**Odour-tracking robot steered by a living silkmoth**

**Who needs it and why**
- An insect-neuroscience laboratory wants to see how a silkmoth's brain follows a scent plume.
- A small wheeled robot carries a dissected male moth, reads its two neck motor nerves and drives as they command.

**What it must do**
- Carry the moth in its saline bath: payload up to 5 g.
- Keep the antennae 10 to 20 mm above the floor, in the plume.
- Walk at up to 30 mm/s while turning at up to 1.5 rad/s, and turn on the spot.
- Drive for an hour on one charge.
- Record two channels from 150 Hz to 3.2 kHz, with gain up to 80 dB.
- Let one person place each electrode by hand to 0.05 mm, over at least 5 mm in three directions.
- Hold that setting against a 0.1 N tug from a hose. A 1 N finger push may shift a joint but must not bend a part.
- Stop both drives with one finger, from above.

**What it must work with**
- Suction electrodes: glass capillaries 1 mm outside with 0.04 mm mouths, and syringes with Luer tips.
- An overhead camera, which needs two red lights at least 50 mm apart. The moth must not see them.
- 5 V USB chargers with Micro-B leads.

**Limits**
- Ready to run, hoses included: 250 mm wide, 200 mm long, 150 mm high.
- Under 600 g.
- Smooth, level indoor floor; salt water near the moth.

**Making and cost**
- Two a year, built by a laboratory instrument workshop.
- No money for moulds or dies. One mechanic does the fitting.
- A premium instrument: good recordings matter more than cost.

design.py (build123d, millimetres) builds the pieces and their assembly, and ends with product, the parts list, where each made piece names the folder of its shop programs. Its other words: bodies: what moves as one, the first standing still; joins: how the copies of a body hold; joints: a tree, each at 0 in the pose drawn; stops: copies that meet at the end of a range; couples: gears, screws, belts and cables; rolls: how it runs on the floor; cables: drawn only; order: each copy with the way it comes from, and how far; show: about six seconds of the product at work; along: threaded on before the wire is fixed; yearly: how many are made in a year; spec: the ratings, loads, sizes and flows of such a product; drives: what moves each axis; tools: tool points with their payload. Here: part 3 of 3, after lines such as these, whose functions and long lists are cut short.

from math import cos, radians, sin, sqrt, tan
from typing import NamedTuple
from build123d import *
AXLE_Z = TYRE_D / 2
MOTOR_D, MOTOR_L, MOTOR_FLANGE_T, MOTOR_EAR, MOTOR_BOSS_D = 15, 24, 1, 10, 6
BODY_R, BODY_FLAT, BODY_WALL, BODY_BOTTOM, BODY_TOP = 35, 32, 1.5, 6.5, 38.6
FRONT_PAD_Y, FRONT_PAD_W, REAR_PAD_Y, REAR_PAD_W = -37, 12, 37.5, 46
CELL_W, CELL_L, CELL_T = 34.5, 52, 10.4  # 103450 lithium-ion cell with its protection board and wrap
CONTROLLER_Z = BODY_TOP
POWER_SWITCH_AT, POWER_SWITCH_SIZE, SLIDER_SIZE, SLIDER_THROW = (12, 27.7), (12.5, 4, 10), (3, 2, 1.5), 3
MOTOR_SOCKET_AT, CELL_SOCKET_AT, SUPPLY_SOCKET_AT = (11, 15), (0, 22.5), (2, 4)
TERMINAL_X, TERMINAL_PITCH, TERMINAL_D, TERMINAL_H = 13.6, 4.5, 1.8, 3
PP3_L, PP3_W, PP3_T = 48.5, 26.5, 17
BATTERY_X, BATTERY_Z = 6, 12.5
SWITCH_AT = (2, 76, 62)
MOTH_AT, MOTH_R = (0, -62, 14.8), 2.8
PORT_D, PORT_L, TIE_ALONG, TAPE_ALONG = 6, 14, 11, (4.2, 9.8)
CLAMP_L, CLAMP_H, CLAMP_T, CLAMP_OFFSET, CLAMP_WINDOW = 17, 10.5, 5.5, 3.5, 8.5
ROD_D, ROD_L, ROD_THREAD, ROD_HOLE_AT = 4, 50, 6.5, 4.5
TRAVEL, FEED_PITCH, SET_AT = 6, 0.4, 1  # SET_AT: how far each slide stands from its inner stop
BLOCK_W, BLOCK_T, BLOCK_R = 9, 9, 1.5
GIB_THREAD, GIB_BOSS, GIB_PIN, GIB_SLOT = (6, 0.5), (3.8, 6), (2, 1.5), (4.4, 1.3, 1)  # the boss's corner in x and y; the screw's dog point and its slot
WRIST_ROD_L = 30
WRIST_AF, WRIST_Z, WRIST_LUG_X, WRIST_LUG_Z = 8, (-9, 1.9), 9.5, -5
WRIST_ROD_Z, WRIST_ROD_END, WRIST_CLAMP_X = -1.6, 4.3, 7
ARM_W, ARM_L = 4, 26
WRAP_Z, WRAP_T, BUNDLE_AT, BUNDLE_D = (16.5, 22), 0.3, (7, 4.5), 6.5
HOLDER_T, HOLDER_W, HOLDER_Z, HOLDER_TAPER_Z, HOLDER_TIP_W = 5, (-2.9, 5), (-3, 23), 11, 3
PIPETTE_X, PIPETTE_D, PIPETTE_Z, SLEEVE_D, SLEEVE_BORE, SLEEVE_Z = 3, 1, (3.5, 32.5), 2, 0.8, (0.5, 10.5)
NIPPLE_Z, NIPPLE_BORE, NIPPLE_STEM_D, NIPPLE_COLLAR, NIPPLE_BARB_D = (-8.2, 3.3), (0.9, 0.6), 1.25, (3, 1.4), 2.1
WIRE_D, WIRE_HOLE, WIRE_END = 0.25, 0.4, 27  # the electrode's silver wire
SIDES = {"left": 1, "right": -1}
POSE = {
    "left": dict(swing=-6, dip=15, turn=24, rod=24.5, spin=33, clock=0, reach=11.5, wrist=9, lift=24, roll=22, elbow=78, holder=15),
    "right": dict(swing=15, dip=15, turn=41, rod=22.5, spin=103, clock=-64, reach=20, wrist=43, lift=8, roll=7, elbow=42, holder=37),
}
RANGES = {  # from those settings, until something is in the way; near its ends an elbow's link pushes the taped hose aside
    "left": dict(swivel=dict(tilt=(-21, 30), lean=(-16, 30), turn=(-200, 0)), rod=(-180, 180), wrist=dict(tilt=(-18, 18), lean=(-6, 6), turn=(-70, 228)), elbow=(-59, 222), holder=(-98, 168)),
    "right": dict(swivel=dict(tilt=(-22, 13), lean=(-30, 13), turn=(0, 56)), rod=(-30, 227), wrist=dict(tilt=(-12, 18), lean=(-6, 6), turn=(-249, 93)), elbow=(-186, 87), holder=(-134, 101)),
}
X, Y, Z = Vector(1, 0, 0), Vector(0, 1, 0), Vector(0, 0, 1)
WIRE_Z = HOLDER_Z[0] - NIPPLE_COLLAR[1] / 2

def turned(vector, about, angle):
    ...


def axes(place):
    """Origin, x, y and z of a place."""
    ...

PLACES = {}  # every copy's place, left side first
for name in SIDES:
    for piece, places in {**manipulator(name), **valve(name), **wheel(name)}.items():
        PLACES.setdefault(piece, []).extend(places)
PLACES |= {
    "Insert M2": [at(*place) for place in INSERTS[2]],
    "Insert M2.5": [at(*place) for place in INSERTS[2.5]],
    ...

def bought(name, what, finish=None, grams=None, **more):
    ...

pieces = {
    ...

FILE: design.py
    **bought("Insert M2", "INSERT M2x3"),
    **bought("Insert M2.5", "INSERT M2.5x4"),
    **bought("Insert M3", "INSERT M3x6"),
    **bought("Hatch screw", "ISO7045 M2x4"),
    **bought("Stepper screw", "ISO7045 M2x4"),
    **bought("Mount screw", "ISO7045 M2x5"),
    **bought("Foot screw", "ISO7045 M2x4"),
    **bought("Gib washer", "DIN137 M2"),
    **bought("Pivot washer", "DIN137 M2"),
    **bought("Leaf screw", "ISO7045 M2x6"),
    **bought("Feed screw", "ISO4762 M2x25 threaded to the head"),
    **bought("Hanger screw", "ISO7045 M2.5x5"),
    **bought("Cradle screw", "ISO7045 M2.5x5"),
    **bought("Housing screw", "ISO7045 M2x10"),
    **bought("Rear stack screw", "ISO7045 M2.5x18"),
    **bought("Front stack screw", "ISO7045 M2.5x20"),
    **bought("Washer", "ISO7089 M2.5"),
    **bought("Hub screw", "ISO7045 M3x6"),
    **bought("Wheel bolt", "ISO7045 M3x12"),
    **bought("Spring washer", "DIN137 M3"),
    **bought("Wheel nut", "ISO4032 M3"),
    **bought("Adapter set screw", "ISO4026 M3x3"),
    **bought("Knob set screw", "ISO4026 M2x3"),
    **bought("Carriage set screw", "ISO4026 M2x3"),
}


def named(piece, *numbers):
    return [f"{piece}-{n}" for n in numbers]


def place_of(copy):
    piece, _, number = copy.rpartition("-")
    return axes(PLACES[piece][int(number) - 1])


def step(copy, way=None, travel=12, **more):
    """One step of the order; a copy comes along its own z if no way is given."""
    return {"put": copy if isinstance(copy, list) else [copy], "from": place_of(copy)[3] if way is None else way, "travel": travel, **more}


def group(name, first, *steps):
    return {"group": name, "steps": [{"put": first if isinstance(first, list) else [first]}, *steps]}


def ball_step(ball, housing, travel):
    """A ball stud goes in stem first along its housing, and is then swung to its setting."""
    (centre, *_, stem), along = place_of(ball), place_of(housing)[3]
    return step(ball, -along, travel, turn={"at": centre, "axis": stem.cross(along).normalized(), "angle": stem.get_angle(along)})


bodies, couples, drives = {"frame": [], "power slider": ["Power slider-1"]}, [], []
joints = [{"name": "power", "type": "slide", "on": "frame", "moves": "power slider", "at": place_of("Power slider-1")[0], "axis": X, "range": [-SLIDER_THROW, 0], "holds_by": ["Power switch-1", "Power slider-1"]}]
stops = [{"joint": "power", "at": end, "between": ["Power slider-1", "Power switch-1"]} for end in joints[0]["range"]]
inserts = [*named("Insert M2", *range(1, 11)), *named("Insert M2.5", *range(1, 9)), *named("Insert M3", 1, 2)]
headers = [*named("Header", *range(1, 7)), *named("Short header", 1, 2, 3, 4), "Header-7"]
carrier_parts = [*named("Socket", *range(1, 7)), *named("Low socket", 1, 2, 3, 4), *named("LED", 1, 2)]
joins = [
    *([copy, "Base body-1", "press"] for copy in inserts),
    *([copy, "Controller-1", "solder"] for copy in ["Socket-7", "Charge socket-1", "Cell socket-1", *named("Motor socket", 1, 2)]),
    *([copy, "Carrier-1", "solder"] for copy in [*carrier_parts, "Power switch-1"]),
    *([header, on, "solder"] for header, on in zip(headers, [*named("Amplifier", 1, 1, 2, 2), *named("Power board", 1, 1), *named("Preamplifier", 1, 1, 2, 2), "Carrier-1"])),
    # Headers, plugs and battery snaps are held by their spring contacts and pull off by hand
    *([header, socket, "press"] for header, socket in zip(headers, [*named("Socket", *range(1, 7)), *named("Low socket", 1, 2, 3, 4), "Socket-7"])),
    *([f"{lead} plug-{n}", f"{lead} socket-{n}", "press"] for lead, n in (("Motor", 1), ("Motor", 2), ("Cell", 1), ("Supply", 1))),
    ["Supply socket-1", "Power board-1", "solder"],
    *([f"Battery snap-{n}", f"Battery-{n}", "press"] for n in (1, 2)),
    ["Battery pad-1", "Cradle-1", "glue"],
    ["Battery-1", "Cradle-1", "rests"],  # the squeezed pad grips each battery against the base with 4 to 12 N
    ["Battery-2", "Battery-1", "rests"],
    ["Liner-1", "Tray-1", "glue"],
    ["Wax bed-1", "Liner-1", "glue"],
    ["Wax collar-1", "Wax bed-1", "glue"],
    ["Moth-1", "Wax bed-1", "rests"],
]
wheel_steps, arm_steps, valve_steps = [], [], []
SLIDES = ("lift", "cross", "feed")
for n, (name, side) in enumerate(SIDES.items(), 1):
    def own(piece, k=0, each=1):
        return f"{piece}-{(n - 1) * each + k + 1}"

    def all_of(*names):
        return [own(piece) for piece in names]

    def joint(kind, on, moves, copy, **more):
        origin, *_, axis = place_of(copy)
        joints.append({"name": f"{name} {moves}", "type": kind, "on": on if on == "frame" else f"{name} {on}", "moves": f"{name} {moves}", "at": origin, "axis": axis, **more})

    barrel, nut, gib_washer, gib_screw, screw, feed_knob, knob_screw = ([own(piece, k, 3) for k in range(3)] for piece in ("Barrel", "Feed nut", "Gib washer", "Gib screw", "Feed screw", "Feed knob", "Knob set screw"))
    bolts, washers, nuts = ([own(piece, k, 3) for k in range(3)] for piece in ("Wheel bolt", "Spring washer", "Wheel nut"))
    thumb, pivot_washer, clamp_screw, magnets, foot_screws, stepper_screws, tapes = ([own(piece, k, 2) for k in range(2)] for piece in ("Thumb screw", "Pivot washer", "Clamp screw", "Magnet", "Foot screw", "Stepper screw", "Tape"))
    gibs = list(zip(nut, gib_washer, gib_screw))
    blocks, post, holder = all_of("Rod block", "Slide block", "Carriage"), ("Long post-1", "Short post-1")[n - 1], f"{name.title()} holder-1"
    for body, members in {
        "wheel": [*all_of("Stepper shaft", "Shaft adapter", "Inner ring", "Adapter set screw", "Rim", "Tyre", "Hub screw"), *bolts, *washers, *nuts],
        "valve": all_of("Stopcock lever"),
        "swivel": all_of("Ball stud", "Rod clamp", "Leaf", "Leaf screw"),
        "rod": [own("Rod"), blocks[0], *gibs[0]],
        "lift": [barrel[0], blocks[1], *gibs[1]],
        "cross": [barrel[1], own("Angle"), barrel[2]],
        "feed": [blocks[2], *gibs[2], own("Carriage set screw")],
        "reach": [*all_of("Wrist rod", "Wrist housing", "Wrist screw"), clamp_screw[0]],
        **{f"{slide} knob": [screw[k], feed_knob[k], knob_screw[k]] for k, slide in enumerate(SLIDES)},
        "wrist": [*all_of("Wrist ball", "Arm", "Tape wrap"), thumb[0], pivot_washer[0]],
        "elbow": all_of("Link"),
        "holder": [holder, *all_of("Hose nipple", "Electrode wire", "Sleeve", "Pipette"), thumb[1], pivot_washer[1], clamp_screw[1]],
    }.items():
        bodies[f"{name} {body}"] = members
    joins += [
        [own("Tyre"), own("Rim"), "press"],
        [own("Inner ring"), own("Shaft adapter"), "press"],
        *([copy, own("Preamplifier"), "solder"] for copy in [own("Shield"), *(own("Lead terminal", k, 3) for k in range(3))]),
        [own("LED tube"), "Carrier-1", "glue"],
        [own("Tie"), own("Stopcock"), "tie"],
        [own("Tie"), post, "tie"],
        *([tape, own("Stopcock"), "glue"] for tape in tapes),
        *([magnet, own("Magnetic base"), "glue"] for magnet in magnets),
        *([magnet, "Crossbar-1", "magnet"] for magnet in magnets),
        [own("Tape wrap"), own("Arm"), "glue"],
        [own("Hose barb"), own("Stopcock"), "press"],  # a Luer taper, pushed home by hand
        [own("Ball stud"), own("Rod clamp"), "press"],
        [own("Wrist ball"), own("Arm"), "press"],
        # The barrels' spigots are set in retaining compound, squared by their flats in a jig; the rod and the hub, leaf, adapter, gib and knob screws take thread locker
        [barrel[0], blocks[1], "glue"],
        [barrel[1], own("Angle"), "glue"],
        [barrel[2], own("Angle"), "glue"],
        [own("Hose nipple"), holder, "glue"],
        [own("Electrode wire"), own("Hose nipple"), "glue"],
        [own("Sleeve"), own("Hose nipple"), "press"],
        [own("Pipette"), own("Sleeve"), "press"],
    ]

    # The pipette is swung up off the moth before any other setting runs through its range.
    raised = {f"{name} swivel.turn": -30 * side}
    joint("hinge", "frame", "wheel", own("Stepper shaft"), axis=X)
    joint("hinge", "frame", "valve", own("Stopcock lever"), range=sorted((0, 180 * side)), holds_by=all_of("Stopcock", "Stopcock lever"))
    # Each ball's stem also swings 90 degrees along the slot of its housing; its range gives only the tilt and lean about its setting
    joint("ball", "frame", "swivel", own("Ball stud"), range=RANGES[name]["swivel"], after=raised, holds_by=all_of("Lock knob", "Ball stud"))
    joint("turn-slide", "swivel", "rod", own("Rod"), range={"slide": [CLAMP_L / 2 - POSE[name]["rod"], ROD_L + CLAMP_L / 2 - POSE[name]["rod"]], "turn": RANGES[name]["rod"]}, comes_out=True, after=raised, holds_by=all_of("Leaf", "Rod"))
    for k, (slide, on) in enumerate(zip(SLIDES, ("rod", "lift", "cross"))):
        to_knob = place_of(barrel[k])[3]
        ends, carrier = (-SET_AT, TRAVEL - SET_AT), "cross" if slide == "feed" else slide
        joint("slide", on, slide, barrel[k], axis=to_knob if slide == "feed" else -to_knob, range=ends, after=raised)
        joint("hinge", carrier, f"{slide} knob", feed_knob[k], range=sorted(-360 * end / FEED_PITCH for end in ends), after=raised)
        couples.append({"follows": f"{name} {slide}", "drive": f"{name} {slide} knob", "ratio": -FEED_PITCH / 360, "between": [nut[k], screw[k]]})
        stops += [{"joint": f"{name} {slide}", "at": end, "between": [nut[k], barrel[k]]} for end in ends]
    reach = [(GIB_BOSS[1] if side > 0 else BLOCK_W / 2) + WRIST_LUG_X - WRIST_ROD_END - POSE[name]["reach"], BLOCK_W / 2 + WRIST_ROD_L - POSE[name]["reach"]]
    joint("turn-slide", "feed", "reach", own("Wrist rod"), range={"slide": reach, "turn": [-180, 180]}, comes_out=True, after={f"{name} swivel.turn": -40 * side}, holds_by=all_of("Carriage set screw", "Wrist rod"))
    joint("ball", "reach", "wrist", own("Wrist ball"), range=RANGES[name]["wrist"], after=raised, holds_by=all_of("Wrist screw", "Wrist ball"))
    joint("hinge", "wrist", "elbow", thumb[0], range=RANGES[name]["elbow"], after=raised, holds_by=[pivot_washer[0], own("Link")])
    joint("hinge", "elbow", "holder", thumb[1], range=RANGES[name]["holder"], after=raised, holds_by=[pivot_washer[1], own("Link")])
    drives.append({"joint": f"{name} wheel", "by": all_of("Stepper", "Stepper shaft"), "rated": 0.03, "peak": 0.045, "speed": 360, "brake": False})

    out = X * side
    wheel_steps += [
        group(f"{name} drive", own("Bearing housing"), step(all_of("Stepper", "Stepper shaft"), -out, 14), step(stepper_screws, -out)),
        step(f"@{name} drive", out, 30),
        step([own("Mount screw", k, 4) for k in range(4)], out),
        group(f"{name} wheel", own("Rim"), step(own("Tyre"), out, 28), step(own("Shaft adapter"), -out, 20), step(own("Hub screw")), step(bolts, -out, 26), step(washers, out), step(nuts, out), step(all_of("Inner ring", "Outer ring"), -out, 18)),
        step(f"@{name} wheel", out, 20),
        step(own("Adapter set screw")),
    ]
    for k, slide in enumerate(SLIDES):
        to_knob = place_of(barrel[k])[3]
        arm_steps.append(group(f"{name} {slide} slide", barrel[k], step(blocks[k], to_knob, 16), *map(step, gibs[k]), step(screw[k], travel=27), step(feed_knob[k]), step(knob_screw[k])))
    down, across, ahead = (place_of(copy)[3] for copy in barrel)
    inward, finger = (place_of(own(piece))[3] for piece in ("Wrist rod", "Sleeve"))
    arm_steps += [
        group(f"{name} electrode", own("Hose nipple"), {"put": [own("Electrode wire")], "in_place": "threaded"}, step(own("Sleeve"), finger, 28)),
        group(f"{name} holder", holder, step(f"@{name} electrode", -finger, 32), step(own("Link"), travel=5), step(pivot_washer[1]), step(thumb[1])),
        group(f"{name} arm", own("Wrist housing"), ball_step(own("Wrist ball"), own("Wrist housing"), 22), step(own("Wrist screw"), -place_of(own("Wrist screw"))[3]), step(own("Arm")), step(f"@{name} holder", place_of(thumb[0])[3], 6), step(pivot_washer[0]), step(thumb[0])),
        group(f"{name} stage", f"@{name} lift slide", step(f"@{name} cross slide", -down, 6), step(own("Angle"), -across, 6), step(f"@{name} feed slide", ahead, 16), step(own("Rod"), -ahead), step(own("Wrist rod"), travel=32), step(own("Carriage set screw")), step(f"@{name} arm", inward, 10), step(clamp_screw[0])),
        group(f"{name} swivel", own("Swivel housing"), ball_step(own("Ball stud"), own("Swivel housing"), 28), step(own("Lock knob"), -out), step(own("Rod clamp")), step(own("Leaf")), step(own("Leaf screw"))),
        group(f"{name} manipulator", own("Magnetic base"), step(magnets, -Z), step(f"@{name} swivel", Z), step(own("Housing screw"), travel=15), step(f"@{name} stage", ahead, 40), step(own("Pipette"), finger, 25), step(clamp_screw[1])),
        step(f"@{name} manipulator", Z, 70),
        step(foot_screws, -Z, 6),
    ]
    valve_steps += [step(all_of("Stopcock", "Stopcock lever"), place_of(own("Stopcock"))[3], 25), {"put": [own("Tie")], "in_place": "tied"}, step(own("Hose barb"), travel=6), {"put": [*tapes, own("Tape wrap")], "in_place": "wound"}]

order = [
    {"put": ["Base body-1"]},
    *(step(copy) for copy in inserts),
    step(named("Skid", 1, 2), -Z),
    *wheel_steps,
    group("cradle", "Cradle-1", step("Battery pad-1")),
    step("@cradle", Y),
    step(named("Cradle screw", 1, 2), -Z),
    *(s for n in (1, 2) for s in (step(f"Battery-{n}", Z, 40), step(f"Battery snap-{n}", -X, 4))),
    step("Tray-1", -Y),
    step(named("Hanger screw", 1, 2), -Y),
    group("controller", "Controller-1", step(["Socket-7", "Charge socket-1"], Z), step(["Cell socket-1", *named("Motor socket", 1, 2)], -Z)),
    step("@controller", Z, 15),
    step([*named("Bracket", 1, 2), *named("Spacer", 1, 2)], Z),
    group("carrier", "Carrier-1", step("Header-7", -Z), step(carrier_parts, Z), step(["Power switch-1", "Power slider-1"], Z), step(named("LED tube", 1, 2), Z, 22)),
    step("@carrier", Z),
    step(named("Rear stack screw", 1, 2), Z, 20),
    step(["Cell plug-1", *named("Motor plug", 1, 2)], -Z, 32),  # the cell hangs outside its bay on its long lead meanwhile
    step("Cell-1", -Z),
    step("Hatch-1", -Z),
    step(named("Hatch screw", 1, 2), -Z),
    step("Crossbar-1", Z),
    step(named("Washer", 1, 2), Z),
    step(named("Front stack screw", 1, 2), Z, 22),
    step(["Long post-1", "Short post-1"], Z),
    *(s for n in (1, 2) for s in (
        group(f"preamplifier {n}", f"Preamplifier-{n}", step(named("Short header", 2 * n - 1, 2 * n), -Z), step(named("Lead terminal", 3 * n - 2, 3 * n - 1, 3 * n), Z), step(f"Shield-{n}")),
        step(f"@preamplifier {n}", Z),
        group(f"amplifier {n}", f"Amplifier-{n}", step(named("Header", 2 * n - 1, 2 * n), -Z)),
        step(f"@amplifier {n}", Z),
    )),
    group("power board", "Power board-1", step(["Header-5", "Header-6", "Supply socket-1"], -Z)),
    step("@power board", Z),
    step("Supply plug-1", Y),
    step("Switch-1", Z),
    step("Liner-1", Z, 10),
    step("Wax bed-1", Z, 10),
    step("Moth-1", Z, 10),
    {"put": ["Wax collar-1"], "in_place": "poured"},
    *arm_steps,
    *valve_steps,
]


def cable(d, finish, *stations):
    """A smooth run through stations (body, point) or (body, point, direction)."""
    points = [Vector(station[1]) for station in stations]
    ways = [((p - a).normalized() if p != a else Vector()) + ((b - p).normalized() if p != b else Vector()) for a, p, b in zip([points[0], *points], points, [*points[1:], points[-1]])]
    return {"d": d, "finish": finish, "through": [[station[0], point, (station[2] if len(station) > 2 else way).normalized()] for station, point, way in zip(stations, points, ways)]}


def on(body, *points):
    return [(body, point) for point in points]


def strand(k, path, radius=0.85, steps=24, turns=4):
    """One of three leads twisted along a path."""
    lay = Spline(*path)
    return [lay @ (i / steps) + turned(X.cross(lay % (i / steps)).normalized(), lay % (i / steps), 120 * k + 360 * turns * i / steps) * radius for i in range(steps + 1)]


# Rails and their loads:
#   5 V, 0.3 A, charge socket > MCP73833 on the controller, which watches the cell's thermistor > cell, at 0.28 A with the power switch on or off
#   3.7 V, 1 A, cell > cell lead > controller: fuse, MOSFET, two DRV8833 that hold each phase to 0.2 A > motor leads > steppers
#     One phase at a time gives the rated torque at 0.7 W a motor, both give the peak; at a standstill the drivers sleep.
#   3.3 V, 0.25 A, regulator on the controller: microcontroller, radio link, and through the carrier the two marker LEDs
#   +-8.4 V, 30 mA, two PP3 batteries > in-line switch > twisted leads > power board, two fuses > +-5 V through the carrier to the amplifiers
#   each pipette's wire and its reference wire, both chlorided silver > grey lead > preamplifier (AC-coupled, x100) > amplifier (to x100, 150 Hz to 3.2 kHz) > analogue input
#   The controller reads the cell's voltage; crossbar, shields and screens meet the ground on the carrier, and the bath meets it through 10k.
#   There is no brake or encoder. The stop is the power switch on the carrier: through the bus it turns off the MOSFET, and so both drives.
BRAID, TAPE, GREY, RED, BLUE, WIRE = "#d9d9d4 plastic", "#1b1b1d plastic", "#b4b4b2 plastic", "#b92b25 plastic", "#4f74c4 plastic", "#151515 plastic"
HOSE_TAPED = {"left": [(46, -9, 78), (54, -2, 80.5), (66, 9, 81)], "right": [(-41, -25, 88), (-43.5, -25, 102), (-51, -25, 114), (-59, -26, 120.5)]}
HOSE_LOOP = {
    "left": [(77, 10, 77), (88.5, 2, 68), (101, -13, 56), (109, -31, 51.5), (112, -51, 53.5), (112, -67, 58), (105, -78, 66), (92, -76, 73), (71, -65, 74)],
    "right": [(-68, -38.5, 119), (-79, -55, 111.5), (-88.5, -72, 96), (-88.5, -77, 85.5), (-82, -78, 78)],
}
LEAD_LOOP = {
    "left": [(76, -15, 57), (88, -9, 45), (100, -16, 38), (105, -35, 44), (106, -60, 57), (102, -77, 71), (88, -80, 77), (67, -69, 73)],
    "right": [(-70, -10, 65), (-82, -13, 72), (-87, -25, 78), (-92, -38, 80), (-98, -52, 80), (-98, -66, 76), (-87, -73, 76)],
}
BUNDLE_START = {"left": (48, -58, 71), "right": (-70, -76, 77)}
BARE_BRAID = {"left": 2.5, "right": 0}  # between a barb's collar and the tape
FRAY, FRAY_R, FRAY_L = 14, 5.5, 4  # strands of the right hose's braid that splay from under the tape
SCREEN_TAIL = [(-65, -75.5, 79.5), (-63.5, -76, 84), (-67, -76, 88)]  # the right lead's screen, twisted and tinned
BUNDLE_BARE = {"left": (11, 18), "right": (15, 21)}  # from its start: the gap in the tape, where hose and cores show
REFERENCE_WIRE = {"left": [(10, -55.5, 67), (4.5, -56, 60), (2.5, -57, 48), (2.5, -58.5, 34), (3.2, -60, 22), (3.3, -60.3, 13.5)], "right": [(-12, -68, 59), (-12, -71, 48), (-13, -71, 34), (-9, -69, 26), (-3.8, -63.5, 19), (-3.3, -62, 13.5)]}
CELL_LEAD = [(14, BODY_BOTTOM + CELL_T, Z), (10, 20.5, -X), (-11, 20.5, -X), (-14.5, 24, Z), (-11, 27, X), (-6, 27, X)]  # 50 long, folded over the deck: the cell comes out of its bay with 25 to spare
SUPPLY_LEADS = {RED: -2, WIRE: 0, BLUE: 2}  # from the supply plug's middle: +8.4 V on pin 1, the centre tap on pin 2, -8.4 V on pin 3
COIL_AT, COIL_R, COIL_PITCH, COIL_TURNS = 2.5, 0.8, 1, 3  # in the silver wire, past the tape: its slack for elbow and holder
TWIST = [(-12, 48, 61.6), (-4, 54, 62), (0, 62, 66), (3, 73, 74), (8, 82, 72), (10, 86, 63)]
cables = []
for n, (name, side) in enumerate(SIDES.items(), 1):
    barb, *_, port = place_of(f"Hose barb-{n}")
    wrist, up, back, along = place_of(f"Arm-{n}")
    eye, arm = wrist + up * BUNDLE_AT[0] + back * BUNDLE_AT[1], f"{name} wrist"
    wrap = eye + along * WRAP_Z[0]
    slant = (wrap - Vector(BUNDLE_START[name])).normalized()
    bare = [Vector(BUNDLE_START[name]) + slant * end for end in BUNDLE_BARE[name]]
    pipette, inner, _, finger = place_of(f"Hose nipple-{n}")
    collar, bundle_end, taped = pipette + finger * (HOLDER_Z[0] - NIPPLE_COLLAR[1]), eye + along * (ARM_L - 2), HOSE_TAPED[name]
    coil = [bundle_end + up * (2 + COIL_R) - turned(up, along, angle) * COIL_R + along * (COIL_AT + COIL_PITCH * angle / 360) for angle in range(0, 360 * COIL_TURNS + 1, 45)]
    start = (arm, BUNDLE_START[name], slant)
    tape_end = ("frame", taped[-1], (Vector(HOSE_LOOP[name][0]) - Vector(taped[-2])))
    lead_end, pads = LEAD_LOOP[name][0], [place_of(f"Lead terminal-{3 * n - k}")[0] + Z * (TERMINAL_H / 2) for k in (2, 1, 0)]
    terminal, plug = Vector(side * (BODY_FLAT - MOTOR_FLANGE_T - MOTOR_L - 1), 3, AXLE_Z), Vector(side * MOTOR_SOCKET_AT[0], MOTOR_SOCKET_AT[1], CONTROLLER_Z - 8)
    cables += [
        cable(6, TAPE, ("frame", barb + port * (2 + BARE_BRAID[name]), port), *on("frame", *taped[:-1]), tape_end),
        cable(4.4, BRAID, tape_end, *on("frame", *HOSE_LOOP[name]), start),
        cable(3, GREY, *on("frame", *LEAD_LOOP[name]), start),
        cable(BUNDLE_D, TAPE, start, (arm, bare[0], slant)),
        *(cable(d, colour, *((arm, end + up * u + back * v, slant) for end in bare)) for d, colour, u, v in ((2.4, "clear", -1.4, 0), (1.4, RED, 1, 1.3), (1.4, "white plastic", 1, -1.3))),
        cable(BUNDLE_D, TAPE, (arm, bare[1], slant), (arm, wrap, along), (arm, bundle_end, along)),
        cable(WIRE_D, "silver", (arm, bundle_end + up * 2, along), *on(arm, *coil), (f"{name} holder", collar + inner * 2.2 - finger * 4, finger), (f"{name} holder", pipette + finger * WIRE_Z + inner * (NIPPLE_COLLAR[0] / 2 + 1), finger)),
        cable(2.4, "clear", (arm, bundle_end, along + finger / 2), (f"{name} holder", pipette + finger * NIPPLE_Z[0], finger), (f"{name} holder", collar, finger)),
        cable(0.4, "silver", (arm, bundle_end - up * 2, along), *on("frame", *REFERENCE_WIRE[name])),
        *(cable(1, colour, ("frame", pad, X * side), ("frame", pad + X * side * 6), ("frame", lead_end)) for colour, pad in zip((RED, GREY, "white plastic"), pads)),
        # The motor's leads hang in a loop in the deck's window, so that its plug reaches the bay
        *(cable(0.8, colour, ("frame", terminal + Z * 1.5 * k, Y), ("frame", plug + Vector(side * (2 * k - 5), -3.5 + k / 2, -7), -Z), ("frame", plug + Vector(side * (2 * k - 2.5), -0.5 + k / 2, -12)), ("frame", plug + X * side * 2 * k, Z)) for k, colour in zip((-1.5, -0.5, 0.5, 1.5), (RED, BLUE, GREY, WIRE))),
    ]
    if side > 0:
        cables.append(cable(5, BRAID, ("frame", barb + port * 2, port), ("frame", barb + port * (2 + BARE_BRAID[name]), port)))
    else:
        spokes = [turned(up, along, 360 * k / FRAY) for k in range(FRAY)]
        cables += [cable(0.5, BRAID, (arm, bundle_end + spoke * (BUNDLE_D / 2 - 0.5), along), (arm, bundle_end + spoke * FRAY_R + along * FRAY_L, spoke + along)) for spoke in spokes]
        cables.append(cable(0.8, "silver", *on(arm, *SCREEN_TAIL)))
snaps = [Vector(BATTERY_X - PP3_L / 2 - 0.5, REAR_PAD_Y + PP3_W - 0.75, BATTERY_Z + (k + 0.5) * PP3_T) for k in (0, 1)]
supply, switch = place_of("Supply socket-1")[0] + Y * 8, Vector(SWITCH_AT)
cables += [
    *(cable(1, colour, *(("frame", (x, CELL_SOCKET_AT[1] + 1.2 * k, z), way) for x, z, way in CELL_LEAD), ("frame", (2 * k, CELL_SOCKET_AT[1], CONTROLLER_Z - 8), Z)) for k, colour in zip((1, 0, -1), (RED, "white plastic", WIRE))),
    *(cable(1.3, colour, ("frame", supply + X * SUPPLY_LEADS[colour], Y), *on("frame", *strand(2 - k, TWIST)[1:-2], (9, 85, 62 - k), switch + Vector(2.5, 2, -1 - k))) for k, colour in enumerate((RED, BLUE))),
    cable(1.3, WIRE, ("frame", supply + X * SUPPLY_LEADS[WIRE], Y), *on("frame", *strand(0, TWIST)[1:], (11, 86, 51))),
    cable(1.8, RED, *on("frame", (11, 86, 51), (9, 82, 42), (0, 75, 40), (-13, 73, 39), (-19, 70, 30)), ("frame", snaps[0] + Z * 1, -Y)),  # centre tap: the lower battery's plus
    cable(1.8, RED, *on("frame", switch + Vector(1, 1, -3), (5, 79, 53), (-4, 69, 46), (-13, 68, 44)), ("frame", snaps[1] + Z * 3, -Y)),  # the upper one's plus
    cable(1.5, WIRE, *on("frame", switch + Vector(2, 2, -3), (6, 81, 52), (1, 77, 43), (-14, 74, 37), (-26, 71, 29), (-26, 64, 24)), ("frame", snaps[0] + Vector(-2, -4, 0), X)),  # the lower one's minus
    cable(1.5, WIRE, ("frame", snaps[0] + Vector(-2, -12, 0), -X), ("frame", (snaps[0] + snaps[1]) / 2 + Vector(-9, -12, 0), Z), ("frame", snaps[1] + Vector(-2, -12, 0), X)),  # the upper one's minus to the centre tap
]


# Suction: syringe > stopcock > barb > hose > nipple > sleeve > pipette. The left syringe goes on the end port, the right one on the side port.
VALVE_OPEN = {"left valve": 90, "right valve": -180}
flows = []
for n, (lever, angle) in enumerate(VALVE_OPEN.items(), 1):
    (centre, end_port, side_port, _), (barb, *_, port) = place_of(f"Stopcock-{n}"), place_of(f"Hose barb-{n}")
    syringe = centre + (-end_port, side_port)[n - 1] * (PORT_L - 1)
    flows.append({"of": "water", "bar": 0.5, "in": barb + port * 5, "out": syringe, "open": {lever: angle}, "shut": {lever: 0}, "bore": 0.8})
    pipette, *_, finger = place_of(f"Hose nipple-{n}")
    flows.append({"of": "water", "bar": 0.5, "in": pipette + finger * (PIPETTE_Z[1] - 0.5), "out": pipette + finger * (NIPPLE_Z[0] + 0.5)})


def both(**values):
    return {f"{name} {joint.replace('_', ' ')}": value for name in SIDES for joint, value in values.items()}


product = {
    "name": "Moth-brain odour-tracking robot",
    "yearly": 2,
    "pieces": pieces,
    "bodies": bodies,
    "joins": joins,
    "joints": joints,
    "stops": stops,
    "couples": couples,
    "drives": drives,
    "rolls": {"along": [0, -1, 0], "wheels": [["left wheel", "Tyre-1"], ["right wheel", "Tyre-2"]]},
    "tools": [{"on": "Tray-1", "at": MOTH_AT, "payload_kg": 0.005}],
    "cables": cables,
    "order": order,
    "show": [
        {"move": {"left swivel.turn": -30, "right swivel.turn": 30}, "seconds": 0.8},
        {"move": both(lift_knob=-1800, cross_knob=-900, feed_knob=-1800, elbow=20, **{"rod.slide": -6}), "seconds": 0.8},
        {"move": both(lift_knob=0, cross_knob=0, feed_knob=0, elbow=0, **{"rod.slide": 0}), "seconds": 0.6},
        {"move": {"left swivel.turn": 0, "right swivel.turn": 0}, "seconds": 0.8},
        {"move": VALVE_OPEN, "seconds": 0.4},  # the syringes draw the nerves in
        {"move": both(valve=0), "seconds": 0.4},
        {"move": {"roll": 50}, "seconds": 1.6},
        {"move": {"roll": 100}, "seconds": 1.6},
    ],
    "spec": {"flows": flows, "grams": 450},
}
